Subject: starter solenoid for our 12 V starter motors

We rebuild starters for older petrol cars and need a solenoid that screws to the drive housing. When the key turns, it must pull the pinion lever and then join the battery to the motor. We need 100,000 a year. It sells on price, so it must be cheap.

The housing takes two M5 screws on 64 mm centres. In front of the mounting face it leaves a bore 34 mm wide and 48 mm deep. The lever ends in a flat link, 10 x 2.5 mm, its width along the line of the screws. The link's eye is 5.2 mm wide, 10 mm long in the direction of pull, and ends 3 mm from the nose. At rest the nose sits 27.5 mm in front of the face. Pull it at least 12 mm, with 150 N at the start on 12 V, and push it back with at least 15 N at rest. The main current must stay off for the first 10 mm. If the pinion jams in mesh, releasing the key must still cut the motor off.

Behind the face, keep the body, ears aside, within a 65 mm circle, terminals within 45 mm of the axis, and everything within 115 mm. Mass: 1.2 kg at most.

The motor draws 200 A. Its lead has an M8 eye that must sit 88 to 95 mm from the face. The battery terminal takes two M8 eyes, each 2 mm thick. Cable nuts take 5 N m, and cables pull sideways with 100 N. We also need ISO 8092-1 tabs, 6.3 x 0.8 mm, for the key and for full ignition voltage while cranking, and two live accessory tabs, 6.3 and 7.9 mm wide, pushed on with 80 N.

Drivers crank for up to 30 s, also with the engine bay at 100 °C, when the battery sags to about 10 V. Road splash must not reach the contacts.

The maker is a press and moulding shop. It deep-draws sheet up to 1 mm thick. Final assembly is by hand.

## Design

**What the lever and the jammed pinion ask**

The solenoid has two jobs in one stroke: pull the lever, then close a heavy switch. I take 14 mm of travel, 2 mm more than asked. The switch gets the last 4 mm: 2.5 mm of open gap and 1.5 mm of overtravel. The main current therefore starts only after 12.5 mm.

The jammed pinion settles how the link is held. If the link had no play on its pin, a stuck lever would hold the contacts shut. The eye is 10 mm long, so a 5 mm pin can slide 5 mm in it, and the switch needs only 4 mm to open fully. Left loose, though, that slack would come off every stroke and leave the lever 9 mm of 14. So a spring inside the plunger presses a small cup, the slider, against the link's nose and keeps the eye hard on the pin. The spring gives 2.8 N/mm and is 11.3 mm compressed with the link in, so it pushes with 32 N. The return spring pushes the lever with only 19 N at rest (7 mm at 2.7 N/mm), so the slack stays closed until the lever really is stuck.

The housing's 34 mm bore has to hold the plunger and the spring round it. A 25.5 mm plunger, a spring 29.8 mm across and a 30 mm seat leave 2 mm all round. A slot in the seat, 12 x 3 mm, guides the flat link and stops the plunger turning. The clevis pin is a 5 x 24 mm slotted spring pin. At the magnet's greatest pull, estimated at 750 N, it bends across the 14 mm bore: 750 x (14/4 - 2.5/8) = 2,390 N mm, or about 225 MPa before allowing for its slot. Spring steel bears that.

**Pull across 14 mm without burning the coil**

One strong winding would be simplest. To pull across the gap I need about 63 A at 12 V, which is 750 W. In the 1.2 mm wire that carries most of it, copper heats at 576 W / (0.166 kg x 385 J/kg K) = 9 K/s. Thirty seconds of that destroys it.

So I use two windings of 152 turns each. The pull-in winding (1.2 mm wire, 0.25 ohm, 48 A) earths through the motor. Once the main contact closes, both its ends are at battery voltage and it goes dead. The hold-in winding (0.75 mm wire, 0.79 ohm, 15 A) earths on the end plate and stays on. Equal turns matter at release: current then runs back through both in series, and their fields must cancel or the plunger would stay in. Four layers, an even number, bring both ends of each winding out beside the cap.

Flat pole faces are not enough. 9,600 ampere-turns over 14 mm give 0.86 T, and on 511 mm2 that is about 150 N, less 19 N for the return spring. I give the pole a coned nose, 6 mm long, that enters a hollow in the plunger and shortens the gap. I estimate 230 N, to be tested.

The flux returns through the case. A drawn can of 0.8 mm has a section of only 134 mm2 against the plunger's 511. A single can of 2.8 mm would do, but this shop draws no more than 1 mm. So the can stays thin, and a yoke rolled from 2 mm strip inside it adds 313 mm2. The yoke also props the 4 mm end plate while the can's lip is rolled over it. The guide tube is brass, because a steel one would lead flux past the gap.

**Switching 200 A in a dry chamber**

A copper disc bridges the heads of two copper studs. If it were fixed to its spindle, it would stop the plunger 1.5 mm short of the pole and leave nothing for wear. It floats instead on a phenolic bush, and a pressure spring (8 N/mm, 4.5 mm compressed) gives 36 N in all. The disc's section beside its hole is (26 - 7.7) x 2.5 = 46 mm2, so 200 A is 4.4 A/mm2. A bronze leaf touches the disc 0.8 mm before the studs do and feeds the ignition tab.

The cap is phenolic, since it sits beside the arc and bears the studs' clamping when hot. A thermoplastic would creep there. A rib, 8 mm wide at its foot, stands 11 mm above the stud seats, between the terminals. An O-ring on the can's lip seals the chamber. Its groove leaves 1.5 mm for a 2 mm cord, and the cap's spigot lands on the end plate and fixes that squeeze. Studs and cap screws have their own seals, and solder plugs the lead holes.

**How the pieces are made**

At 100,000 a year press tools pay. Can, slider and spring cups are drawn; flange, end plate, seat and disc are blanked; blades, link and leaf are stamped from brass or bronze strip, with bend radii above the strip's thickness. Pole and plunger are cold extruded from soft C10C steel, so their hollows open at the ends. Studs and spindle are cold headed. The bobbin is injection moulded in glass-filled nylon with two slides. The cap is compression moulded with draft and no undercuts, so its tool opens straight. The yoke's ends, the guide tube, the plunger's neck and the spindle's clip groove are turned, and the plunger's bead and running face ground. Bush and insulating washer are moulded in phenolic too, and the coil springs are wound with closed ends. Nuts, spring washers, screws, clip, clevis pin, rivets, seals, tape and sleeving are bought.

**Putting it together by hand**

The can is welded to the flange and plated. The pole is staked into the end plate, and tube, wound bobbin, yoke and packing spring follow. The case goes over them, its lip is rolled and its wall staked into four notches. The spindle is stacked with its springs and disc. The cap gets its blades, leaf, studs and inner nuts. Small blades, link and leaf lie in pockets of their own outline, with 0.15 mm of play, and the studs' square heads do too, so none of these is lined up by eye. Funnels in the cap lead in the spindle and the motor lead. The leads are left 30 mm too long, threaded in plain sight, soldered and cut. The plunger follows, and then the loose outer nuts and mounting screws. It has no outer stop; the lever keeps it in.

**Check against the brief**

- Lever travel: met, 14 mm. Main current off for the first 10 mm: met, on at 12.5 mm; before that only the pull-in winding's 48 A passes through the motor.
- Starting pull of 150 N: to be tested; estimate 211 N after the return spring, with a cold coil. At 100 °C the copper has 1.31 times the resistance, which leaves 230 / (1.31 x 1.31) - 19 = 115 N: missed, so the pull-in winding needs thicker wire. Push at rest: met, 19 N.
- Jammed pinion: met on paper. The contacts part with plenty in hand (53 N against 36 N), but at the full gap the return spring has 46 N against the slider spring's 43 N, so friction may leave the gap short; a softer slider spring must be worked out before release.
- Mounting and link: met, two tapped M5 holes at 64 mm, and the nose at 40.5 - 7.5 - 2.5 - 3 = 27.5 mm. To take the link, the clevis pin must be driven out and back. Front bore: met, 30 mm wide and 43.3 mm deep.
- Body without the ears: met, 58.5 mm. Terminals: met, 40.6 mm from the axis. Length behind the face: met, 104.5 mm. Mass: met, 1.05 kg.
- Motor eye: met, 91.4 mm. Two battery eyes: met, with 1.7 mm of stud to spare.
- Nut torque: each stake takes 5 N m / (4 x 25.6 mm) = 49 N; the studs' pockets are to be tested. Cable pull: 100 N at 12 mm is 45 MPa at the thread's root, on top of roughly 85 MPa from the nut's 5 N m. Soft copper yields below that, so the studs need a hard temper, which the model doesn't name yet; the cap round them is to be tested.
- Tabs: sizes met. At 80 N the cranked accessory blades reach about 265 MPa, with little in hand for rough use. That takes half-hard strip (yield about 360 MPa), also still to be specified.
- 200 A and splash: to be tested.
- Thirty seconds: missed on paper, and to be tested. Without cooling, the hold-in winding reaches about 157 °C from cold at 12 V, and 183 °C from 100 °C at 10 V, under its enamel's class 200 but just over the tape's class H, 180 °C. A full 12 V on a hot engine would take it to about 213 °C, over the enamel's class too. This stays open: both windings need more turns, still equal, and room for them.
- Contacts that fail to close: missed. They would overheat the pull-in winding, and with the key held on it could catch fire. Before release, a fuse that cuts that current in time, yet lets every normal start through, must be added in the key's lead, tested and costed. It has to pass 63 A while the plunger pulls in and 15 A for thirty seconds. Yet it must cut the 40 A that both windings draw at 10 V and 100 °C, which would bring the pull-in winding to 180 °C in about 19 s. Its rating is still to be found, and the model doesn't have this fuse yet.
- Cheap: not costed. Drawing limit: met, 0.8 mm.

I accept a small holding reserve if the battery sags to 8 V with the coil hot, 0.3 mm of plunger play, and no boot, as that end lies inside the housing. The can's floor and the disc's insulating washer take the knocks of closing and opening with little in hand, so the life test should watch both.

design.py (build123d, millimetres) builds the pieces and their assembly, and ends with product, the parts list, where each made piece names the folder of its shop programs. Its other words: bodies: what moves as one, the first standing still; joins: how the copies of a body hold; joints: a tree, each at 0 in the pose drawn; holds_by: the pair that keeps a setting, or hand, or load; stops: copies that meet at the end of a range; followers: pushed along until they touch; springs: their two ends; cables: drawn only; order: each copy with the way it comes from, and how far; show: about six seconds of the product at work; stands: false if it is held, hung or bolted down; mounted: what a wall, door or bench holds; bends: pressed aside as the other moves; part_of: the larger machine; yearly: how many are made in a year; spec: the ratings, loads, sizes and flows of such a product. Part 1 of 2:

FILE: design.py
"""12 V pre-engaged starter solenoid."""
from math import asin, cos, radians, sin, tan

from build123d import *

# Each piece stands on its own z axis, which points to the cap; its x is the start blade's side, its y the battery
# stud's. A size that ends in _AT is a distance from the flange's mounting face toward the cap.

# Flange and case
FLANGE_D, FLANGE_T = 58.5, 3
FLANGE_HOLE, EAR_X, EAR_R = 26.5, 32, 7
MOUNT_THREAD, MOUNT_PITCH, MOUNT_L, MOUNT_HEAD = 5, 0.8, 22, (9.5, 3.7)  # M5, through the starter's housing
MOUNT_NECK, MOUNT_OUT = 3.2, 7.5
CAN_D, CAN_R = 54, 2.4
CAN_T, CAN_HOLE, LIP_D, LIP_R = 0.8, 27.2, 47, 0.4
# Under the cap's skirt the can is staked into notches in the end plate, against the torque on the studs' nuts
NOTCH_ANGLES, NOTCH_W, NOTCH_DEPTH, DENT_AT, DENT_H = (20, 110, 200, 290), 5, 0.8, 62.8, 1.4
YOKE_D, YOKE_T, YOKE_CHAMFER, YOKE_SEAM = 52.2, 2, 1, 1
PLATE_AT, PLATE_D, PLATE_T, PLATE_HOLE, PLATE_LEAD_HOLE = 60, 52, 4, 18.2, 5.8
FLOOR_AT = FLANGE_T + CAN_T
LIP_AT = PLATE_AT + PLATE_T
NOTCH_R = PLATE_D / 2 - NOTCH_DEPTH

# Pole and guide tube
POLE_D, POLE_L, POLE_SPIGOT, POLE_HEAD = 25.5, 16, 18, 20.4
CONE_D, CONE_TIP, CONE_L, CONE_GAP = 16, 9, 6, 0.3
POCKET_D, POCKET_AT, STAKE_H = 12.2, 54, 0.8
TUBE_D, TUBE_WALL, TUBE_L = 27, 0.6, 56.8
POLE_AT = PLATE_AT - POLE_L

# Coil
BOBBIN_AT, BOBBIN_D, BOBBIN_BORE, BARREL_D = 5, 47.4, 27.3, 29.5
CHEEK_T, CHEEK_DRAFT, CHEEK_FILLET, COIL_MARGIN = 1.4, 0.2, 0.35, 0.3
CHIMNEY_D, CHIMNEY_BORE, CHIMNEY_H, LEAD_SLOT, EARTH_ANGLE = 5.2, 3, 4.5, 1.4, 180
DUCT_R = 16.6  # the start chimney is oblong from here, and walls the innermost lead off from the end plate
SLEEVE = (CHIMNEY_BORE, 2.4, 12)  # outside, bore, length
LAYERS, TURNS = 4, 152  # at 12 V they pull 230 N at full gap and hold 510 N; 30 s duty
PULL_WIRE, PULL_BUILD, HOLD_WIRE, HOLD_BUILD = 1.2, 5, 0.75, 3.1  # 0.25 and 0.79 ohm
LAYER_TAPE_T, TAPE_T = 0.1, 0.3
PACKING_D, PACKING_HOLE, PACKING_T, PACKING_FREE = 42, 28, 0.8, 3.5  # bent so many degrees further than it sits: 50 N
PACKING_RISE = BOBBIN_AT - FLOOR_AT - PACKING_T
BOBBIN_L = PLATE_AT - BOBBIN_AT
COIL_AT, COIL_L = BOBBIN_AT + CHEEK_T + COIL_MARGIN, BOBBIN_L - 2 * (CHEEK_T + COIL_MARGIN)
PULL_D = BARREL_D + 2 * PULL_BUILD
HOLD_BORE = PULL_D + 2 * LAYER_TAPE_T
HOLD_D = HOLD_BORE + 2 * HOLD_BUILD

# Plunger
PLUNGER_D, PLUNGER_OUT, NECK_D, NECK_L, SEAT_D, SEAT_T = 25.5, 40.5, 23.5, 3.8, 30, 2
BEAD_D, BEAD_L, LEAD_IN = 26.3, 2.2, 0.3  # the return spring's end turn is sprung onto this bead
STROKE = 14
SPIGOT_D, LUG_GAP, LUG_SPREAD = 19, 10, 0.6
# The lever's 10 x 2.5 link enters the seat's slot, which keeps the plunger from turning, and the clevis pin goes through its
# oblong eye. The link's nose takes up 3 of the slider's travel; the other 5 let the contacts open if the pinion sticks.
LINK_SLOT, PIN_D, PIN_WALL, PIN_L, PIN_DEPTH = (12, 3), 5, 1, 24, 7.5
SLIDER_BORE, SLIDER_D, SLIDER_H, SLIDER_T, LOST_MOTION = 14, 13.7, 9, 0.8, 8
SPRING_BORE, SPRING_DEPTH = 10.5, 34
SLIDER_DEPTH = PIN_DEPTH + PIN_D / 2
SLIDER_AT, PLUNGER_L = SLIDER_DEPTH - PLUNGER_OUT, PLUNGER_OUT + POLE_AT - STROKE

# Moving contact
CONTACT_GAP, OVERTRAVEL = 2.5, 1.5
SPINDLE_D, SPINDLE_BORE, SPINDLE_END_AT, COLLAR_D, COLLAR_T = 4, 4.2, 86.5, 7, 1.5
CLIP_GROOVE, CLIP_D, CLIP_T, CLIP_PLAY = 3.2, 7, 0.6, 0.05
CUP_D, CUP_H, CUP_T = 11.4, 2.5, 0.5
DISC_AT, DISC_D, DISC_T, DISC_HOLE, BUSH_D = 66.5, 26, 2.5, 7.7, 7.5
INSULATOR_D, BUSH_FLANGE, INSULATOR_T = 11.5, 1.5, 1.2
SPINDLE_TRAVEL = CONTACT_GAP + OVERTRAVEL
SPINDLE_AT = POLE_AT - CONE_L - CONE_GAP - SPINDLE_TRAVEL
CLIP_AT = DISC_AT + DISC_T + INSULATOR_T
CONTACT_AT = DISC_AT + DISC_T + CONTACT_GAP

# Cap; heights from its mouth
CAP_AT, RIM_D, RIM_H, SHOULDER_H, BODY_D, DECK_H, PLINTH_H, RIB_H = 62, 58.5, 5, 7, 54, 15, 22, 33
RIB_W, STEP_Y, STEP_H, STEP_SLOPE, CAP_FILLET, BLEND, DRAFT = 8, 7.6, 27.5, 42, 1, 0.8, 1
PLINTH_W, RIB_L = 19, 22
BOSS_R, SCREW_R, SCREW_ANGLES = 8, 20, (135, 315)
RECESS_W, RECESS_DEPTH, RECESS_EDGE, RIVET_R, BLADE_ANGLES = 11.5, 1.5, 0.5, 19, (0, 45)  # start blade, ignition blade
SKIRT_D, CHAMBER_D, CEILING_H, INNER_BOSS_R, SPRING_FLOOR_H, GUIDE_H = 54.5, 44, 10.5, 6, 20, 30
CAP_THREAD, CAP_PITCH, CAP_SCREW_L, CAP_SCREW_HEAD = 4, 0.7, 14, (8, 3.1)
SCREW_HOLE, SCREW_SINK, SCREW_SEAT_H, SCREW_SEAL = 4.4, 8.4, 10.9, (7, 4.5, 1)
RIVET_HOLE, RIVET_HEAD, RIVET_HEAD_T, LEAD_HOLE, FUNNEL = 3.1, 4.5, 0.4, 2.4, 1.1
TOWER_D, TOWER_RIM, KEY_PLAY = 11, 1.2, 0.15  # blades, link and leaf lie in pockets of their own outline
CAP_RING, STUD_RING, STUD_RING_DEPTH = (47, 2), (8, 1.5), 2  # O-rings: bore, cord
CAP_SQUEEZE, STUD_SQUEEZE = 0.25, 0.2
RING_LEAD_IN, RING_LEAD_ANGLE = 0.9, 20  # a cone to ISO 3601-2 eases each stud's ring into its bore
GROOVE_D, GROOVE_W, LIP_PLAY = 47.5, 2.7, 0.2  # the ring is stretched 1% into its groove, over the middle of the lip
LAND_H = LIP_AT - CAP_AT  # the spigot's face, which the screws clamp to the end plate
GROOVE_H = LAND_H + CAN_T + (1 - CAP_SQUEEZE) * CAP_RING[1]
SEAT_AT, CEILING_AT, RECESS_AT = CAP_AT + PLINTH_H, CAP_AT + CEILING_H, CAP_AT + DECK_H - RECESS_DEPTH

# Studs and their fasteners: M8 x 1.25 for ring terminals
STUD_D, STUD_PITCH, STUD_Y, STUD_OUT, STUD_HOLE = 8, 1.25, 14.5, 20.5, 8.3
HEAD_W, HEAD_T, HEAD_R, STUD_PLAIN = 12.5, 3.5, 1.5, 4
NUT_AF, NUT_H, NUT_GAP = 13, 5, 3.8
RISE_M8, RISE_M5 = 1.6, 0.8  # of the split washers that are not drawn down
LOCK_M8, LOCK_M5, WASHER_M5 = (13.2, 8.2, 1.6), (9.2, 4.6, 1.2), (12, 4.6, 0.8)  # outside, bore, thickness
STUD_L = SEAT_AT + STUD_OUT - CONTACT_AT
HEAD_SEAT_H, RING_BORE = CONTACT_AT + HEAD_T - CAP_AT, STUD_D + 2 * (1 - STUD_SQUEEZE) * STUD_RING[1]

# Blades: 6.3 x 0.8 tabs to ISO 8092-1, and one 7.9 x 0.8 (0.312 in) tab. The cranked pair feeds accessories from the
# battery stud; the leaf joins the ignition blade to the contact disc while the engine cranks.
BLADE_T, BLADE_BEND_R, K_FACTOR = 0.8, 1, 0.4
TAB_W, TAB_L, TAB_HOLE, TAB_HOLE_BACK, SHANK_W, WIDE_TAB_W = 6.3, 7.9, 1.8, 3.6, 8.2, 7.9
SMALL_FOOT, SMALL_LEAN, SMALL_LEG, SMALL_HEEL = 4, 38, 12, 3.2
EYE_W, NARROW_W = 13, 11  # wide through the cranks, which bear the push on a receptacle
NARROW_JOG, NARROW_REACH = (9.5, 3.9, 80), 22.6  # jog: from the stud, offset, angle
WIDE_JOG, WIDE_REACH = (11.5, -4.5, 60), 26
LINK_REACH, LINK_W = 12, 6
LEAF_T, LEAF_W, LEAF_L, LEAF_PAD, LEAF_FOOT, LEAF_SET, LEAF_BEND_R, LEAF_ANGLE = 0.4, 4, 18.5, 5, 4.5, 7.5, 2, 255
RIVET_AT = RECESS_AT + BLADE_T
GRIP = RIVET_AT - CEILING_AT
LEADS = [(RIVET_R, 0), (-LINK_REACH, -STUD_Y)]  # where the coil leads rise to the start blade and the motor link

# Coil springs: outside, wire, active coils, fitted length, free length
# The plunger is drawn where the lever holds it against 19 N; off the starter it would stand 7 further out
RETURN_SPRING = (29.8, 1.8, 1.8, PLUNGER_OUT, 47.5)  # coiled +0/-0.3 across; one closed turn at the seat, not two
PRESSURE_AT, OPENING_AT = POCKET_AT + COLLAR_T + CUP_T, CLIP_AT + CLIP_T + CUP_T
PRESSURE_SPRING = (8.5, 1, 3, DISC_AT - BUSH_FLANGE - PRESSURE_AT, 12)
OPENING_SPRING = (8.5, 0.8, 4, CAP_AT + SPRING_FLOOR_H - OPENING_AT, 14.4)
# 23 N on the pin and 32 N on the link, more than the return spring at rest; 43 N against its 46 with the contacts fully open
LOST_MOTION_SPRING = (9.5, 1.1, 9, SPRING_DEPTH - SLIDER_DEPTH - SLIDER_T, 31.5)

UP = (Align.CENTER, Align.CENTER, Align.MIN)


def polar(radius, angle):
    return radius * cos(radians(angle)), radius * sin(radians(angle))


SCREWS = [polar(SCREW_R, a) for a in SCREW_ANGLES]
RIVETS = [polar(RIVET_R, a) for a in BLADE_ANGLES]
CHIMNEYS = [*LEADS, polar(RIVET_R, EARTH_ANGLE)]  # the last is the earth lead's
DUCT = ((DUCT_R + RIVET_R) / 2, 0)
STUDS = [(0, STUD_Y), (0, -STUD_Y)]  # battery, motor
CAP_BORES = [  # places, diameter at the top, from, to
    ([(0, 0)], POCKET_D, CEILING_H, SPRING_FLOOR_H), ([(0, 0)], SPINDLE_BORE, SPRING_FLOOR_H, GUIDE_H),
    (STUDS, STUD_HOLE, CEILING_H, PLINTH_H), (LEADS[1:], LEAD_HOLE, CEILING_H, PLINTH_H),
    (STUDS, RING_BORE, CEILING_H, HEAD_SEAT_H + STUD_RING_DEPTH),
    (SCREWS, SCREW_HOLE, LAND_H, SCREW_SEAT_H), (RIVETS, RIVET_HOLE, CEILING_H, DECK_H - RECESS_DEPTH)]
CAP_FUNNELS = [((0, 0, SPRING_FLOOR_H), SPINDLE_BORE), ((*LEADS[1], CEILING_H), LEAD_HOLE)]  # lead in spindle and motor lead


def rounded(corners, plane=Plane.XY):
    """A sketch through corners (x, y) or (x, y, radius)."""
    with BuildSketch() as sketch:
        Polygon(*[c[:2] for c in corners], align=None)
        for x, y, radius in (c for c in corners if c[2:]):
            fillet(sketch.vertices().sort_by_distance((x, y, 0))[0], radius)
    return plane * sketch.sketch


def both_sides(half):
    """An outline that is symmetric about y, from its right half."""
    return half + [(-x, *rest) for x, *rest in reversed(half)]


def ring(outside, bore, length):
    with BuildPart() as part:
        with BuildSketch():
            Circle(outside / 2)
            Circle(bore / 2, mode=Mode.SUBTRACT)
        extrude(amount=length)
    return part.part


def cup(outside, height, t, hole=0):
    """A drawn cup with a floor radius of two thicknesses."""
    r = outside / 2
    with BuildPart() as part:
        revolve(rounded([(hole / 2, 0), (r, 0, 3 * t), (r, height), (r - t, height), (r - t, t, 2 * t), (hole / 2, t)], Plane.XZ))
    return part.part


def allowance(angle, t=BLADE_T, radius=BLADE_BEND_R):
    return radians(abs(angle)) * (radius + K_FACTOR * t)


def folded(half, holes, bends, t=BLADE_T, radius=BLADE_BEND_R):
    """A strip along y: its half outline, holes (y, d) and bends (y where it starts, angle) in the flat."""
    with BuildSketch() as flat:
        add(rounded(both_sides(half)))
        for y, d in holes:
            with Locations((0, y)):
                Circle(d / 2, mode=Mode.SUBTRACT)
    rest, place, legs = extrude(flat.sketch, t, dir=(0, 0, 1)), Location(), []
    for y, angle in bends:
        leg = split(rest, Plane.XZ.offset(-y), Keep.TOP)
        centre = Vector(0, y, t + radius if angle > 0 else -radius)
        knee = revolve(leg.faces().sort_by(Axis.Y)[-1], Axis(centre, (angle, 0, 0)), abs(angle))
        legs += [place * leg, place * knee]
        rest = split(rest, Plane.XZ.offset(-y - allowance(angle, t, radius)), Keep.BOTTOM)
        place *= Pos(centre) * Rot(X=angle) * Pos(-centre) * Pos(Y=-allowance(angle, t, radius))
    with BuildPart() as part:
        add([*legs, place * rest])
    return part.part


def jog(start, offset, angle, reach):
    """The two bends of a cranked blade, and where its tip lies in the flat."""
    setback = (BLADE_BEND_R + BLADE_T / 2) * tan(radians(angle / 2))
    first = start - setback
    second = first + allowance(angle) + abs(offset) / sin(radians(angle)) - 2 * setback
    tip = second + allowance(angle) + reach - start - abs(offset) / tan(radians(angle)) - setback
    turn = angle if offset > 0 else -angle
    return [(first, turn), (second, -turn)], tip


def tab(tip, shank):
    """Half of a 6.3 tab, from its shoulder to its tip."""
    # The tip's coined lead-in is left to the tumbling
    return [(shank / 2, tip - TAB_L, 0.4), (TAB_W / 2, tip - TAB_L, 0.4), (TAB_W / 2, tip, 0.8)]


def eye(width, start, end):
    """Half of the square eye that a stud's nut clamps, tapering to a shank from start to end."""
    return [(EYE_W / 2, -EYE_W / 2, 1.5), (EYE_W / 2, start, 1), (width / 2, end, 1)]


def pocket(half):
    """The outline in which a stamping lies and cannot turn."""
    return offset(rounded(both_sides(half)), KEY_PLAY)


# Flat outlines of the stampings
EAR_ANGLE = asin((FLANGE_D / 2 - EAR_R) / EAR_X)
FLANGE_X, FLANGE_Y = FLANGE_D / 2 / sin(EAR_ANGLE), FLANGE_D / 2 / cos(EAR_ANGLE)
FLANGE_OUTLINE = [(FLANGE_X, 0, EAR_R), (0, FLANGE_Y, FLANGE_D / 2), (-FLANGE_X, 0, EAR_R), (0, -FLANGE_Y, FLANGE_D / 2)]
EARS = [(EAR_X, 0), (-EAR_X, 0)]

SMALL_TIP = SMALL_FOOT + allowance(SMALL_LEAN) + SMALL_LEG
SMALL_BLADE = ([(SMALL_HEEL - 0.6, -SMALL_HEEL, 1.5), (SHANK_W / 2, SMALL_FOOT - 1, 2), *tab(SMALL_TIP, SHANK_W)],
               [(0, RIVET_HOLE), (SMALL_TIP - TAB_HOLE_BACK, TAB_HOLE)], [(SMALL_FOOT, SMALL_LEAN)])
NARROW_BENDS, NARROW_TIP = jog(*NARROW_JOG, NARROW_REACH)
NARROW_BLADE = (eye(NARROW_W, 5.5, 7.5) + tab(NARROW_TIP, NARROW_W), [(0, STUD_HOLE), (NARROW_TIP - TAB_HOLE_BACK, TAB_HOLE)], NARROW_BENDS)
WIDE_BENDS, WIDE_TIP = jog(*WIDE_JOG, WIDE_REACH)
WIDE_TAPER = (WIDE_BENDS[0][0] + allowance(WIDE_JOG[2]) + 0.5, WIDE_BENDS[1][0] - 0.5)  # between the bends
WIDE_BLADE = (eye(WIDE_TAB_W, *WIDE_TAPER) + [(WIDE_TAB_W / 2, WIDE_TIP, 0.8)],
              [(0, STUD_HOLE), (WIDE_TIP - TAB_HOLE_BACK, TAB_HOLE)], WIDE_BENDS)
MOTOR_LINK = ([(EYE_W / 2, -EYE_W / 2, 6), (EYE_W / 2, 3, 4), (LINK_W / 2, 8, 2), (LINK_W / 2, LINK_REACH + LINK_W / 2, 2)],
              [(0, STUD_HOLE), (LINK_REACH, LEAD_HOLE)], [])
BYPASS_LEAF = ([(LEAF_PAD / 2, -LEAF_PAD / 2, 2.3), (LEAF_PAD / 2, 2.5, 1), (LEAF_W / 2, 4, 1), (LEAF_W / 2, LEAF_L, 1)],
               [(0, RIVET_HOLE)], [(LEAF_FOOT, -LEAF_SET)], LEAF_T, LEAF_BEND_R)


def make_flange():
    with BuildPart() as part:
        extrude(rounded(FLANGE_OUTLINE), FLANGE_T)
        Hole(FLANGE_HOLE / 2)
        with Locations(*EARS):
            Hole(MOUNT_THREAD / 2)
    return part.part


def make_can():
    r, bore, lip = CAN_D / 2, CAN_D / 2 - CAN_T, LIP_AT - FLANGE_T
    with BuildPart() as part:
        revolve(rounded([(CAN_HOLE / 2, 0), (r, 0, CAN_R), (r, lip + CAN_T, CAN_T + LIP_R), (LIP_D / 2, lip + CAN_T),
                         (LIP_D / 2, lip), (bore, lip, LIP_R), (bore, CAN_T, CAN_R - CAN_T), (CAN_HOLE / 2, CAN_T)], Plane.XZ))
        key = rounded(both_sides([(CAN_T / 2, NOTCH_R), (DENT_H / 2 + 0.6, bore + 0.3)]), Plane.ZX)
        dent = rounded(both_sides([(0.1, NOTCH_R + CAN_T), (DENT_H / 2, r)]), Plane.ZX)
        for angle in NOTCH_ANGLES:
            place = Location((0, 0, DENT_AT - FLANGE_T), (0, 0, angle))
            extrude(place * key, NOTCH_W / 2, both=True)
            extrude(place * dent, NOTCH_W / 2 - CAN_T, both=True, mode=Mode.SUBTRACT)
    return part.part


def make_yoke():
    with BuildPart() as part:
        add(ring(YOKE_D, YOKE_D - 2 * YOKE_T, PLATE_AT - FLOOR_AT))
        chamfer(part.edges().group_by(Axis.Z)[0].sort_by(SortBy.RADIUS)[-1], YOKE_CHAMFER)
        Box(YOKE_SEAM, YOKE_D, PLATE_AT, align=(Align.CENTER, Align.MAX, Align.MIN), mode=Mode.SUBTRACT)
    return part.part


def make_end_plate():
    with BuildPart() as part:
        add(ring(PLATE_D, PLATE_HOLE, PLATE_T))
        with BuildSketch():
            SlotCenterPoint(DUCT, CHIMNEYS[0], PLATE_LEAD_HOLE)
            with Locations(*CHIMNEYS[1:]):
                Circle(PLATE_LEAD_HOLE / 2)
            with Locations(*[Rot(Z=angle) * Pos(NOTCH_R) for angle in NOTCH_ANGLES]):
                Rectangle(PLATE_T, NOTCH_W, align=(Align.MIN, Align.CENTER))
        extrude(amount=PLATE_T, mode=Mode.SUBTRACT)
        with Locations(*SCREWS):
            Hole(CAP_THREAD / 2)
    return part.part


def pole_profile(spigot_top):
    """From the nose to the spigot's top."""
    return [(0, -CONE_L), (CONE_TIP / 2, -CONE_L), (CONE_D / 2, 0), (POLE_D / 2 - 0.4, 0), (POLE_D / 2, 0.4),
            (POLE_D / 2, POLE_L), (POLE_SPIGOT / 2, POLE_L), (POLE_SPIGOT / 2, spigot_top)]


def make_pole():
    top, floor = POLE_L + PLATE_T, POCKET_AT - POLE_AT
    head = [(POLE_HEAD / 2, top), (POLE_HEAD / 2, top + STAKE_H, 0.5), (POCKET_D / 2, top + STAKE_H)]
    with BuildPart() as part:
        revolve(rounded([*pole_profile(top), *head, (POCKET_D / 2, floor), (0, floor)], Plane.XZ))
        Hole(SPINDLE_BORE / 2)
    return part.part


def make_guide_tube():
    return ring(TUBE_D, TUBE_D - 2 * TUBE_WALL, TUBE_L)

def make_bobbin():
    bore, barrel, rim, end = BOBBIN_BORE / 2, BARREL_D / 2, BOBBIN_D / 2, BOBBIN_L
    mouth, edge = bore + end / 2 * tan(radians(DRAFT / 2)), CHEEK_T - CHEEK_DRAFT
    with BuildPart() as part:
        revolve(rounded([(mouth, 0), (rim, 0), (rim, edge), (barrel, CHEEK_T, CHEEK_FILLET), (barrel, end - CHEEK_T, CHEEK_FILLET),
                         (rim, end - edge), (rim, end), (mouth, end), (bore, end / 2)], Plane.XZ))
        with BuildSketch(Plane.XY.offset(end)):
            SlotCenterPoint(DUCT, CHIMNEYS[0], CHIMNEY_D)
            with Locations(*CHIMNEYS[1:]):
                Circle(CHIMNEY_D / 2)
        extrude(amount=CHIMNEY_H, taper=DRAFT)
        with BuildSketch(Plane.XY.offset(end - CHEEK_T)):
            with Locations(*CHIMNEYS):
                Circle(CHIMNEY_BORE / 2)
            with Locations((barrel + CHEEK_FILLET, 0)):  # the innermost lead rises here, inside its chimney
                Rectangle(RIVET_R - barrel, LEAD_SLOT, align=(Align.MIN, Align.CENTER))
            SlotCenterPoint(polar(rim, EARTH_ANGLE), CHIMNEYS[-1], LEAD_SLOT)  # the earth lead crosses to its chimney here
            for angle in SCREW_ANGLES:  # notches for the screws' tips
                SlotCenterPoint(polar(rim, angle), polar(SCREW_R, angle), SCREW_HOLE + 1)
        extrude(amount=CHEEK_T + CHIMNEY_H, mode=Mode.SUBTRACT)
    return part.part

def layers(bore, build, wire):
    """A winding, each layer of wire drawn as a shell that steps up to the next at alternate ends."""
    rise = (build - wire) / (LAYERS - 1)
    with BuildPart() as part:
        with BuildSketch(Plane.XZ):
            for n in range(LAYERS):
                with Locations((bore / 2 + n * rise, 0)):
                    Rectangle(wire, COIL_L, align=Align.MIN)
            for n in range(LAYERS - 1):
                with Locations((bore / 2 + n * rise, n % 2 * (COIL_L - wire))):
                    Rectangle(rise + wire, wire, align=Align.MIN)
        revolve()
    return part.part


def make_pull_in_winding():
    return layers(BARREL_D, PULL_BUILD, PULL_WIRE)


def make_hold_in_winding():
    return layers(HOLD_BORE, HOLD_BUILD, HOLD_WIRE)


def make_packing_spring():
    """A washer bent to a flat V: its ridge presses on the bobbin, its tips on the can's floor."""
    r, rise, t = PACKING_D / 2, PACKING_RISE, PACKING_T
    with BuildPart() as part:
        extrude(rounded([(-r, 0), (0, rise), (r, 0), (r, t), (0, rise + t), (-r, t)], Plane.YZ), r, both=True)
        add(ring(PACKING_D - 0.02, PACKING_HOLE, rise + t), mode=Mode.INTERSECT)
    return part.part


PLUNGER_SIDE = [  # bead, neck and running face
    (BEAD_D / 2, 0), (BEAD_D / 2, BEAD_L - LEAD_IN), (BEAD_D / 2 - LEAD_IN, BEAD_L), (NECK_D / 2, BEAD_L), (NECK_D / 2, NECK_L),
    (PLUNGER_D / 2 - LEAD_IN, NECK_L), (PLUNGER_D / 2, NECK_L + LEAD_IN), (PLUNGER_D / 2, PLUNGER_L - 0.5)]


def plunger_profile(side, spigot):
    """From the spring's floor out to the spigot, then along the side to the cone."""
    end, step, cone = PLUNGER_L, SLIDER_DEPTH + SLIDER_H + LOST_MOTION, PLUNGER_L - CONE_L - CONE_GAP
    return [(0, SPRING_DEPTH), (SPRING_BORE / 2, SPRING_DEPTH), (SPRING_BORE / 2, step), (SLIDER_BORE / 2, step),
            (SLIDER_BORE / 2, -spigot), (SPIGOT_D / 2, -spigot), (SPIGOT_D / 2, 0), *side, (PLUNGER_D / 2 - 0.5, end),
            (CONE_D / 2 + CONE_GAP, end), (CONE_TIP / 2 + CONE_GAP / 2, cone), (0, cone)]


def lugs(spread=0, radius=0):
    """The two arcs that a slot leaves of the plunger's spigot, grown by spread."""
    with BuildSketch() as sketch:
        Circle(SPIGOT_D / 2 + spread)
        Circle(SLIDER_BORE / 2 - spread, mode=Mode.SUBTRACT)
        Rectangle(SEAT_D, LUG_GAP - 2 * radius, mode=Mode.SUBTRACT)
        if radius:
            fillet(sketch.vertices(), radius)
    return sketch.sketch


def plunger_body(spigot):
    with BuildPart() as part:
        revolve(rounded(plunger_profile(PLUNGER_SIDE, spigot), Plane.XZ))
        Box(SEAT_D, LUG_GAP, spigot, align=(Align.CENTER, Align.CENTER, Align.MAX), mode=Mode.SUBTRACT)
        with Locations(Plane.XZ * Pos(Y=PIN_DEPTH)):
            Hole(PIN_D / 2)
    return part.part


def make_plunger():
    with BuildPart() as part:
        add(plunger_body(SEAT_T))
        extrude(Pos(Z=-SEAT_T) * lugs(LUG_SPREAD, LUG_SPREAD), STAKE_H, dir=(0, 0, -1))  # staked heads
    return part.part


def make_spring_seat():
    with BuildPart() as part:
        with BuildSketch():
            Circle(SEAT_D / 2)
            RectangleRounded(*LINK_SLOT, 1, mode=Mode.SUBTRACT)
            add(lugs(0.15, 0.4), mode=Mode.SUBTRACT)
        extrude(amount=SEAT_T)
    return part.part


def make_slider():
    return cup(SLIDER_D, SLIDER_H, SLIDER_T)


def make_spring(outside, wire, coils, fitted, free):
    return ring(outside, outside - 2 * wire, fitted)


def spindle_profile():
    r, collar, end = SPINDLE_D / 2, POCKET_AT - SPINDLE_AT, SPINDLE_END_AT - SPINDLE_AT
    return [(0, 0), (r - 0.4, 0), (r, 0.4), (r, collar), (COLLAR_D / 2, collar), (COLLAR_D / 2, collar + COLLAR_T),
            (r, collar + COLLAR_T), (r, end - 0.4), (r - 0.4, end), (0, end)]


def make_spindle():
    with BuildPart() as part:
        revolve(rounded(spindle_profile(), Plane.XZ))
        with Locations((0, 0, CLIP_AT - SPINDLE_AT - CLIP_PLAY)):  # groove for a DIN 6799 clip
            add(ring(COLLAR_D, CLIP_GROOVE, CLIP_T + CLIP_PLAY), mode=Mode.SUBTRACT)
    return part.part


def make_spring_cup():
    return cup(CUP_D, CUP_H, CUP_T, SPINDLE_BORE)


def make_bush():
    with BuildPart() as part:
        Cylinder(INSULATOR_D / 2, BUSH_FLANGE, align=UP)
        Cylinder(BUSH_D / 2, BUSH_FLANGE + DISC_T - 0.2, align=UP)
        Hole(SPINDLE_BORE / 2)
    return part.part


def make_contact_disc():
    return ring(DISC_D, DISC_HOLE, DISC_T)


def make_insulating_washer():
    return ring(INSULATOR_D, SPINDLE_BORE, INSULATOR_T)


def cap_rib():
    """The rib between the studs, and the step on its battery side that keeps the blades from turning."""
    with BuildPart() as part:
        with BuildSketch(Plane.XY.offset(DECK_H)), Locations((0, STEP_Y / 2)):
            RectangleRounded(RIB_L - 1, STEP_Y, 2)
        extrude(amount=STEP_H - DECK_H + 4, taper=DRAFT)
        split(bisect_by=Plane(Pos(0, RIB_W / 2 - 0.3, STEP_H) * Rot(X=-STEP_SLOPE)), keep=Keep.BOTTOM)
        fillet(part.faces().sort_by(Axis.Z)[-1].edges(), BLEND)
        with BuildSketch(Plane.XY.offset(DECK_H)):
            RectangleRounded(RIB_L, RIB_W, 2)
        extrude(amount=RIB_H - DECK_H, taper=1.5 * DRAFT)
        fillet(part.edges().group_by(Axis.Z)[-1], CAP_FILLET)
    return part.part


def blade_recess():
    """Close round a small blade's foot, and flared where the blade leaves the cap."""
    with BuildSketch() as sketch:
        add(pocket(SMALL_BLADE[0]))
        add(rounded(both_sides([(SHANK_W / 2, SMALL_FOOT), (RECESS_W / 2, SMALL_FOOT + 1.5, 1), (RECESS_W / 2, SMALL_TIP)])))
    return sketch.sketch


def cap_outside():
    """The cap's outer form, before it is hollowed."""
    rim, rib, recess, link = RIM_D / 2, cap_rib(), blade_recess(), pocket(MOTOR_LINK[0])
    with BuildPart() as part:
        with BuildSketch(Plane.XY.offset(RIM_H - 1)) as body:
            Circle(BODY_D / 2)
            with Locations(*SCREWS):
                Circle(BOSS_R)
            fillet([v for v in body.vertices() if abs(v.Y) > BOSS_R and abs(Vector(v).length - BODY_D / 2) < 0.01], 3)
        extrude(amount=DECK_H - RIM_H + 1, taper=DRAFT)
        fillet(part.edges().group_by(Axis.Z)[-1], CAP_FILLET)
        revolve(rounded([(0, 0), (rim, 0), (rim - 0.1, RIM_H, CAP_FILLET), (BODY_D / 2 - 0.4, SHOULDER_H + 0.3), (0, SHOULDER_H + 0.3)], Plane.XZ))
        fillet(part.edges(Select.NEW), BLEND)
        with BuildSketch(Plane.XY.offset(DECK_H)):
            SlotCenterToCenter(2 * STUD_Y, PLINTH_W, rotation=90)
        extrude(amount=PLINTH_H - DECK_H, taper=DRAFT)
        fillet(part.edges().group_by(Axis.Z)[-1], BLEND)
        fillet(part.faces().filter_by(Plane.XY).sort_by(Axis.Z)[-2].inner_wires()[0].edges(), BLEND)
        with BuildSketch(Plane.XY.offset(DECK_H)), Locations(LEADS[1]):  # tower for the motor lead; its rim keys the link
            Circle(TOWER_D / 2)
        extrude(amount=PLINTH_H + TOWER_RIM - DECK_H, taper=DRAFT)
        extrude(Location((*STUDS[1], PLINTH_H), (0, 0, 90)) * link, TOWER_RIM, dir=(0, 0, 1), mode=Mode.SUBTRACT)
        add(rib)
        for place, angle in zip(RIVETS, BLADE_ANGLES):
            floor = Location((*place, DECK_H - RECESS_DEPTH), (0, 0, angle - 90))
            extrude(floor * recess, RECESS_DEPTH + BLEND, dir=(0, 0, 1), mode=Mode.SUBTRACT)
            fillet(part.edges(Select.LAST).group_by(Axis.Z)[0].sort_by(SortBy.LENGTH)[-1], RECESS_EDGE)
        with BuildSketch(Plane.XY.offset(SCREW_SEAT_H)), Locations(*SCREWS):
            Circle(SCREW_SINK / 2)
        extrude(amount=DECK_H + BLEND - SCREW_SEAT_H, taper=-DRAFT, mode=Mode.SUBTRACT)
    return part.part


def make_cap():
    skirt, spigot, clear = SKIRT_D / 2, LIP_D / 2 - LIP_PLAY, LAND_H + CAN_T + LIP_PLAY
    inner, outer, leaf = GROOVE_D / 2, GROOVE_D / 2 + GROOVE_W, pocket(BYPASS_LEAF[0])
    with BuildPart() as part:
        add(cap_outside())
        revolve(rounded([(0, 0), (skirt, 0), (skirt - clear * tan(radians(DRAFT)), clear), (outer, clear), (outer, GROOVE_H),
                         (inner, GROOVE_H), (inner, clear), (spigot, clear), (spigot, LAND_H), (0, LAND_H)], Plane.XZ), mode=Mode.SUBTRACT)
        with BuildSketch(Plane.XY.offset(LAND_H)) as chamber:
            Circle(CHAMBER_D / 2)
            with Locations(*SCREWS):
                Circle(INNER_BOSS_R, mode=Mode.SUBTRACT)
            fillet([v for v in chamber.vertices() if abs(v.Y) > 1 and abs(Vector(v).length - CHAMBER_D / 2) < 0.01], 1.5)
        extrude(amount=CEILING_H - LAND_H, taper=DRAFT, mode=Mode.SUBTRACT)
        extrude(Location((*RIVETS[1], CEILING_H), (0, 0, LEAF_ANGLE - 90)) * leaf, LEAF_T, dir=(0, 0, 1), mode=Mode.SUBTRACT)
        with BuildSketch(Plane.XY.offset(CEILING_H)), Locations(*STUDS):
            RectangleRounded(HEAD_W + 2 * KEY_PLAY, HEAD_W + 2 * KEY_PLAY, HEAD_R)
        extrude(amount=CONTACT_AT + HEAD_T - CEILING_AT, mode=Mode.SUBTRACT)
        for places, diameter, start, end in CAP_BORES:
            with BuildSketch(Plane.XY.offset(end)), Locations(*places):
                Circle(diameter / 2)
            extrude(amount=start - end, taper=-DRAFT * 0.6, mode=Mode.SUBTRACT)
        for mouth, diameter in CAP_FUNNELS:
            with Locations(mouth):
                Cone(diameter / 2 + FUNNEL, diameter / 2, FUNNEL, align=UP, mode=Mode.SUBTRACT)
        with Locations(*[(*place, HEAD_SEAT_H) for place in STUDS]):
            Cone(RING_BORE / 2 + RING_LEAD_IN * tan(radians(RING_LEAD_ANGLE)), RING_BORE / 2, RING_LEAD_IN, align=UP, mode=Mode.SUBTRACT)
    return part.part


def make_stud():
    with BuildPart() as part:
        with BuildSketch():
            RectangleRounded(HEAD_W, HEAD_W, HEAD_R)
        extrude(amount=HEAD_T)
        Cylinder(STUD_D / 2, STUD_L, align=UP)
        chamfer(part.edges().sort_by(Axis.Z)[-1], 0.6)
    return part.part


def make_small_blade():
    return folded(*SMALL_BLADE)


def make_narrow_blade():
    return folded(*NARROW_BLADE)


def make_wide_blade():
    return folded(*WIDE_BLADE)


def make_motor_link():
    return folded(*MOTOR_LINK)


def make_bypass_leaf():
    return folded(*BYPASS_LEAF)


# Bought parts
def make_nut():
    corner = NUT_AF / 2 / cos(radians(30))
    bevel = (corner - NUT_AF / 2 + 0.3) * tan(radians(30))
    with BuildPart() as part:
        with BuildSketch():
            RegularPolygon(corner, 6)
        extrude(amount=NUT_H)
        revolve(rounded([(STUD_D / 2, 0), (NUT_AF / 2 - 0.2, 0), (corner + 0.1, bevel), (corner + 0.1, NUT_H - bevel),
                         (NUT_AF / 2 - 0.2, NUT_H), (STUD_D / 2, NUT_H)], Plane.XZ), mode=Mode.INTERSECT)
    return part.part


def make_lock_washer(outside, bore, t, rise=0):
    """A split spring washer, pressed flat or with its ends a rise apart."""
    radius, arc = (outside + bore) / 4, 350
    with BuildPart() as part:
        with BuildSketch(Plane.XZ), Locations((radius, t / 2)):
            RectangleRounded((outside - bore) / 2, t, t / 4)
        if rise:
            sweep(path=Edge.make_helix(rise * 360 / arc, rise, radius, (0, 0, t / 2), lefthand=True), is_frenet=True)
        else:
            revolve(revolution_arc=arc)
    return part.part


def make_screw(d, length, head_d, head_h):
    """ISO 7045 pan head with a cross recess."""
    with BuildPart() as part:
        revolve(rounded([(0, -length), (0.38 * d, -length), (d / 2, 0.12 * d - length), (d / 2, 0), (head_d / 2, 0, 0.3),
                         (head_d / 2, 0.85 * head_h, head_h / 2), (0.2 * head_d, head_h), (0, head_h)], Plane.XZ))
        for turn in 0, 90:
            wing = rounded([(0.15 * d, 0.3 * head_h), (d / 2, head_h), (-d / 2, head_h), (-0.15 * d, 0.3 * head_h)], Plane.XZ)
            extrude(Rot(Z=turn) * wing, 0.1 * d, both=True, mode=Mode.SUBTRACT)
    return part.part


def make_mounting_screw():
    """Its thread is rolled after the washers go on, and keeps them on the neck."""
    with BuildPart() as part:
        add(make_screw(MOUNT_THREAD, MOUNT_L, *MOUNT_HEAD))
        with Locations((0, 0, -MOUNT_NECK)):
            add(ring(MOUNT_THREAD + 1, WASHER_M5[1] - 0.2, MOUNT_NECK), mode=Mode.SUBTRACT)
    return part.part


def make_o_ring(bore, cord):
    with BuildPart() as part:
        Torus((bore + cord) / 2, cord / 2)
    return part.part


def make_clip():
    with BuildPart() as part:
        with BuildSketch():
            Circle(CLIP_D / 2)
            Circle(CLIP_GROOVE / 2, mode=Mode.SUBTRACT)
            Rectangle(CLIP_D, 0.85 * CLIP_GROOVE, align=(Align.MIN, Align.CENTER), mode=Mode.SUBTRACT)
        extrude(amount=CLIP_T)
    return part.part


def make_clevis_pin():
    """Slotted spring pin, as it sits in its hole."""
    with BuildPart() as part:
        Cylinder(PIN_D / 2, PIN_L)
        chamfer(part.edges().filter_by(GeomType.CIRCLE), PIN_WALL / 2)
        Hole(PIN_D / 2 - PIN_WALL)
        Box(PIN_D, PIN_WALL / 2, PIN_L, align=(Align.MIN, Align.CENTER, Align.CENTER), mode=Mode.SUBTRACT)
    return part.part


def make_rivet():
    """Tubular, as set: a head at each end of the grip, the shank swollen to fill its hole, and the inner mouth rolled to a bell."""
    r, head, bore, t = RIVET_HOLE / 2, RIVET_HEAD / 2, LEAD_HOLE / 2, RIVET_HEAD_T
    with BuildPart() as part:
        revolve(rounded([(bore, t), (head, t, 0.3), (head, 0), (r, 0), (r, -GRIP), (head, -GRIP),
                         (head, -GRIP - t, 0.3), (bore, -GRIP - t, 0.7)], Plane.XZ))
    return part.part


def make_solder():
    """A bead that plugs a lead's hole."""
    with BuildPart() as part:
        revolve(rounded([(0, 1.2), (2, 1.2, 1.1), (2, 0), (LEAD_HOLE / 2 - 0.02, 0), (LEAD_HOLE / 2 - 0.02, -3), (0, -3)], Plane.XZ))
    return part.part


AXIS = Location(Plane(origin=(0, 0, FLANGE_D / 2), x_dir=(0, -1, 0), z_dir=(-1, 0, 0)))
IN, OUT = (-1, 0, 0), (1, 0, 0)
FLIP = Rot(X=180)


def at(depth, place=(0, 0), turn=0):
    return AXIS * Location((*place, depth), (0, 0, turn))


def point(depth, place=(0, 0)):
    return [round(v, 3) for v in at(depth, place).position]


EYES = [2 * BLADE_T, BLADE_T]  # what lies under each stud's washer
INNER_NUTS = [(SEAT_AT + eyes + LOCK_M8[2], stud) for eyes, stud in zip(EYES, STUDS)]
BEADS = [*[(RIVET_AT + RIVET_HEAD_T, place) for place in RIVETS], (SEAT_AT + BLADE_T, LEADS[1])]

if __name__ == "__main__":
    stud, nut, spring_cup, small_blade = make_stud(), make_nut(), make_spring_cup(), make_small_blade()
    tight_washer, open_washer = make_lock_washer(*LOCK_M8), make_lock_washer(*LOCK_M8, RISE_M8)
    cap_screw, mounting_screw = make_screw(CAP_THREAD, CAP_SCREW_L, *CAP_SCREW_HEAD), make_mounting_screw()
    screw_lock_washer, plain_washer = make_lock_washer(*LOCK_M5, RISE_M5), ring(*WASHER_M5)
    rivet, sleeve, solder = make_rivet(), ring(*SLEEVE), make_solder()

    stud_ring, screw_seal = make_o_ring(*STUD_RING), ring(*SCREW_SEAL)
    assembly = Compound(children=[
        at(0) * make_flange(),  # Flange-1
        at(FLANGE_T) * make_can(),  # Can-1
        at(FLOOR_AT) * make_yoke(),  # Yoke-1
        at(PLATE_AT) * make_end_plate(),  # End plate-1
        at(POLE_AT) * make_pole(),  # Pole-1
        at(PLATE_AT - TUBE_L) * make_guide_tube(),  # Guide tube-1
        at(BOBBIN_AT) * make_bobbin(),  # Bobbin-1
        at(COIL_AT) * make_pull_in_winding(),  # Pull-in winding-1
        at(COIL_AT) * ring(HOLD_BORE, PULL_D, COIL_L),  # Layer tape-1
        at(COIL_AT) * make_hold_in_winding(),  # Hold-in winding-1
        at(COIL_AT) * ring(HOLD_D + 2 * TAPE_T, HOLD_D, COIL_L),  # Coil tape-1
        at(FLOOR_AT) * make_packing_spring(),  # Packing spring-1
        at(-PLUNGER_OUT) * make_plunger(),  # Plunger-1

        at(-PLUNGER_OUT - SEAT_T) * make_spring_seat(),  # Spring seat-1
        at(PIN_DEPTH - PLUNGER_OUT) * Rot(X=90) * make_clevis_pin(),  # Clevis pin-1
        at(SLIDER_AT) * make_slider(),  # Slider-1
        at(SLIDER_AT + SLIDER_T) * make_spring(*LOST_MOTION_SPRING),  # Lost-motion spring-1
        at(0) * FLIP * make_spring(*RETURN_SPRING),  # Return spring-1
        at(SPINDLE_AT) * make_spindle(),  # Spindle-1
        *[at(depth - CUP_T) * spring_cup for depth in (PRESSURE_AT, OPENING_AT)],  # Spring cup
        at(PRESSURE_AT) * make_spring(*PRESSURE_SPRING),  # Pressure spring-1
        at(DISC_AT - BUSH_FLANGE) * make_bush(),  # Bush-1
        at(DISC_AT) * make_contact_disc(),  # Contact disc-1
        at(DISC_AT + DISC_T) * make_insulating_washer(),  # Insulating washer-1
        at(CLIP_AT) * make_clip(),  # Clip-1
        at(OPENING_AT) * make_spring(*OPENING_SPRING),  # Opening spring-1
        at(CAP_AT + GROOVE_H - (1 - CAP_SQUEEZE) * CAP_RING[1] / 2) * make_o_ring(*CAP_RING),  # Cap O-ring-1
        at(CAP_AT) * make_cap(),  # Cap-1
        *[at(CAP_AT + SCREW_SEAT_H, place) * screw_seal for place in SCREWS],  # Screw seal
        *[at(CAP_AT + SCREW_SEAT_H + SCREW_SEAL[2], place) * cap_screw for place in SCREWS],  # Cap screw
        *[at(CONTACT_AT, place) * stud for place in STUDS],  # Stud
        *[at(CONTACT_AT + HEAD_T + STUD_RING_DEPTH / 2, place) * stud_ring for place in STUDS],  # Stud O-ring
        at(SEAT_AT, STUDS[0]) * make_wide_blade(),  # Wide blade-1
        at(SEAT_AT + BLADE_T, STUDS[0]) * make_narrow_blade(),  # Narrow blade-1
        at(SEAT_AT, STUDS[1], 90) * make_motor_link(),  # Motor link-1
        *[at(depth - LOCK_M8[2], place, 150) * tight_washer for depth, place in INNER_NUTS],  # Inner lock washer
        *[at(depth, place) * nut for depth, place in INNER_NUTS],  # Nut
        *[at(depth + NUT_H + 0.2, place, 240) * open_washer for depth, place in INNER_NUTS],  # Outer lock washer
        *[at(depth + NUT_H + NUT_GAP, place) * nut for depth, place in INNER_NUTS],  # Nut
        *[at(RECESS_AT, place, angle - 90) * small_blade for place, angle in zip(RIVETS, BLADE_ANGLES)],  # Small blade
        at(CEILING_AT, RIVETS[1], LEAF_ANGLE - 90) * make_bypass_leaf(),  # Bypass leaf-1
        *[at(RIVET_AT, place) * rivet for place in RIVETS],  # Rivet
        *[at(PLATE_AT, place) * sleeve for place in LEADS],  # Lead sleeve
        *[at(depth, place) * solder for depth, place in BEADS],  # Solder
        *[at(-MOUNT_OUT, place) * FLIP * mounting_screw for place in EARS],  # Mounting screw
        *[at(-MOUNT_OUT, place, 180) * screw_lock_washer for place in EARS],  # Screw lock washer
        *[at(MOUNT_NECK - WASHER_M5[2] - MOUNT_OUT, place) * plain_washer for place in EARS],  # Plain washer
    ])

STEEL, BRASS, SPRING = "steel DC01", "brass C260", "spring steel"
PLATE, HEADING = "mild steel S235", "cold-heading steel C10C"
SEMS = "pan head screw M5x22 with captive spring and plain washers"


def made(name, material, finish, **more):
    return {name: {"folder": name.lower().replace(" ", "_").replace("-", "_"), "material": material, "finish": finish, **more}}


def bought(name, what, finish="zinc steel", **more):
    return {name: {"bought": what, "finish": finish, **more}}


def put(*copies, way=IN, travel=40):
    return {"put": list(copies), "from": way, "travel": travel}


def wound(copy):
    return {"put": [copy], "in_place": "wound"}


def spring(copy, first, start, second, end):
    return {"copy": copy, "from": [first, point(start)], "to": [second, point(end)]}


def lead(wire, *stations):
    """A winding's end, through stations (depth, place, direction)."""
    return {"d": wire, "finish": "copper", "through": [["frame", point(depth, place), way] for depth, place, way in stations]}


COIL_END = COIL_AT + COIL_L
EARTH = [polar(r, EARTH_ANGLE) for r in ((HOLD_D - HOLD_WIRE) / 2, RIVET_R, RIVET_R - CHIMNEY_D)]  # winding, chimney, weld
PULL_START, HOLD_START = (RIVET_R - 0.5, 0), (RIVET_R + 0.7, 0)  # side by side in the start blade's rivet

product = {
    "name": "Starter solenoid", "yearly": 100000, "part_of": "starter motor", "stands": False, "mounted": ["Flange-1"],
    "pieces": {
        **made("Flange", PLATE, "zinc steel"),
        **made("Can", STEEL, "zinc steel", set=True),
        **made("Yoke", STEEL, "zinc steel"),
        **made("End plate", PLATE, "zinc steel"),
        **made("Pole", HEADING, "zinc steel", set=True),
        **made("Guide tube", BRASS, "brass"),
        **made("Bobbin", "PA6-GF30", "white plastic"),
        **made("Pull-in winding", "copper", "copper"),  # both wires have class 200 enamel
        **made("Hold-in winding", "copper", "copper"),
        **made("Packing spring", SPRING, "blackened steel", flexible=True),
        **made("Plunger", HEADING, "zinc steel", set=True),
        **made("Spring seat", STEEL, "zinc steel"),
        **made("Slider", STEEL, "zinc steel"),
        **made("Lost-motion spring", SPRING, "blackened steel"),
        **made("Return spring", SPRING, "blackened steel"),
        **made("Spindle", BRASS, "brass"),
        **made("Spring cup", STEEL, "zinc steel"),
        **made("Pressure spring", SPRING, "blackened steel"),
        **made("Bush", "bakelite", "brown plastic"),
        **made("Contact disc", "copper", "copper"),
        **made("Insulating washer", "bakelite", "brown plastic"),
        **made("Opening spring", SPRING, "blackened steel"),
        **made("Cap", "bakelite", "black plastic"),
        **made("Stud", "copper", "copper", threads=[
            {"male": True, "d": STUD_D, "pitch": STUD_PITCH, "from": [0, 0, HEAD_T + STUD_PLAIN], "to": [0, 0, STUD_L]}]),
        **made("Wide blade", BRASS, "tin"),
        **made("Narrow blade", BRASS, "tin"),
        **made("Motor link", BRASS, "tin"),
        **made("Small blade", BRASS, "tin"),
        **made("Bypass leaf", "phosphor bronze", "bronze", flexible=True),
        **bought("Layer tape", "class H insulating tape, one lap", "yellow plastic", material="PET"),
        **bought("Coil tape", "class H insulating tape, three laps", "yellow plastic", material="PET"),
        **bought("Lead sleeve", "silicone-glass sleeving, 2.4 bore", "white rubber", material="silicone"),  # on glass braid
        **bought("Solder", "tin solder Sn99Cu1", "tin", material="tin"),
        **bought("Clip", "DIN6799 3.2"),
        **bought("Clevis pin", "ISO 8752 slotted spring pin 5 x 24", material=SPRING),
        **bought("Cap screw", "ISO7045 M4x14"),  # ordered with a thread-locking patch
        **bought("Screw seal", "bonded seal M4, 4.5 x 7 x 1", material="steel"),  # its rubber lip is left undrawn
        **bought("Cap O-ring", "ORING 47x2", "black rubber", material="rubber NBR"),
        **bought("Stud O-ring", "ORING 8x1.5", "black rubber", material="rubber NBR"),
        **bought("Mounting screw", SEMS, material="steel", threads=[
            {"male": True, "d": MOUNT_THREAD, "pitch": MOUNT_PITCH, "from": [0, 0, -MOUNT_NECK], "to": [0, 0, -MOUNT_L]}]),
        **bought("Nut", "DIN 936 thin nut M8", material="steel", threads=[
            {"male": False, "d": STUD_D, "pitch": STUD_PITCH, "from": [0, 0, 0], "to": [0, 0, NUT_H]}]),
        **bought("Inner lock washer", "GB/T 859 spring washer M8, pressed flat", material=SPRING),
        **bought("Outer lock washer", "GB/T 859 spring washer M8, free", material=SPRING),
        **bought("Screw lock washer", SEMS, material=SPRING),
        **bought("Plain washer", SEMS, material="steel"),
        **bought("Rivet", "DIN 7340 tubular rivet 3 x 0.3", "tin", material=BRASS, set=True),
    },
    "bodies": {  # each coil spring is listed with the body that carries it, and works between two
        "frame": ["Flange-1"],
        "plunger": ["Plunger-1", "Spring seat-1", "Clevis pin-1", "Return spring-1", "Lost-motion spring-1"],
        "slider": ["Slider-1"],
        "spindle": ["Spindle-1", "Spring cup-1", "Spring cup-2", "Clip-1", "Pressure spring-1", "Opening spring-1"],
        "contact": ["Bush-1", "Contact disc-1", "Insulating washer-1"],
    },
    "joins": [
        ["Can-1", "Flange-1", "weld"],  # projection welds, whose pips are left undrawn
        ["Can-1", "End plate-1", "crimp"],
        ["Pole-1", "End plate-1", "stake"],
        ["Plunger-1", "Spring seat-1", "stake"],
        ["Clevis pin-1", "Plunger-1", "press"],
        ["Return spring-1", "Plunger-1", "press"],
        *[[f"Rivet-{n}", f"Small blade-{n}", "stake"] for n in (1, 2)],
        *[[f"Solder-{n}", terminal, "solder"] for n, terminal in enumerate(("Rivet-1", "Rivet-2", "Motor link-1"), 1)],
        ["Pull-in winding-1", "Bobbin-1", "linked"],
        ["Layer tape-1", "Pull-in winding-1", "linked"],
        ["Hold-in winding-1", "Layer tape-1", "linked"],
        ["Coil tape-1", "Hold-in winding-1", "linked"],
    ],
    "joints": [
        # The field draws the plunger onto the pole. It has no outer stop of its own: the starter's lever ends its
        # travel, and off the starter it pulls right out with its spring
        {"name": "pull", "type": "slide", "on": "frame", "moves": "plunger", "at": point(0), "axis": IN, "range": [0, STROKE], "holds_by": "load"},
        {"name": "lost motion", "type": "slide", "on": "plunger", "moves": "slider", "at": point(SLIDER_AT), "axis": IN, "range": [0, LOST_MOTION]},
        {"name": "switch", "type": "slide", "on": "frame", "moves": "spindle", "at": point(POCKET_AT), "axis": IN, "range": [0, SPINDLE_TRAVEL]},
        {"name": "overtravel", "type": "slide", "on": "spindle", "moves": "contact", "at": point(DISC_AT), "axis": IN, "range": [-OVERTRAVEL, 0]},
    ],
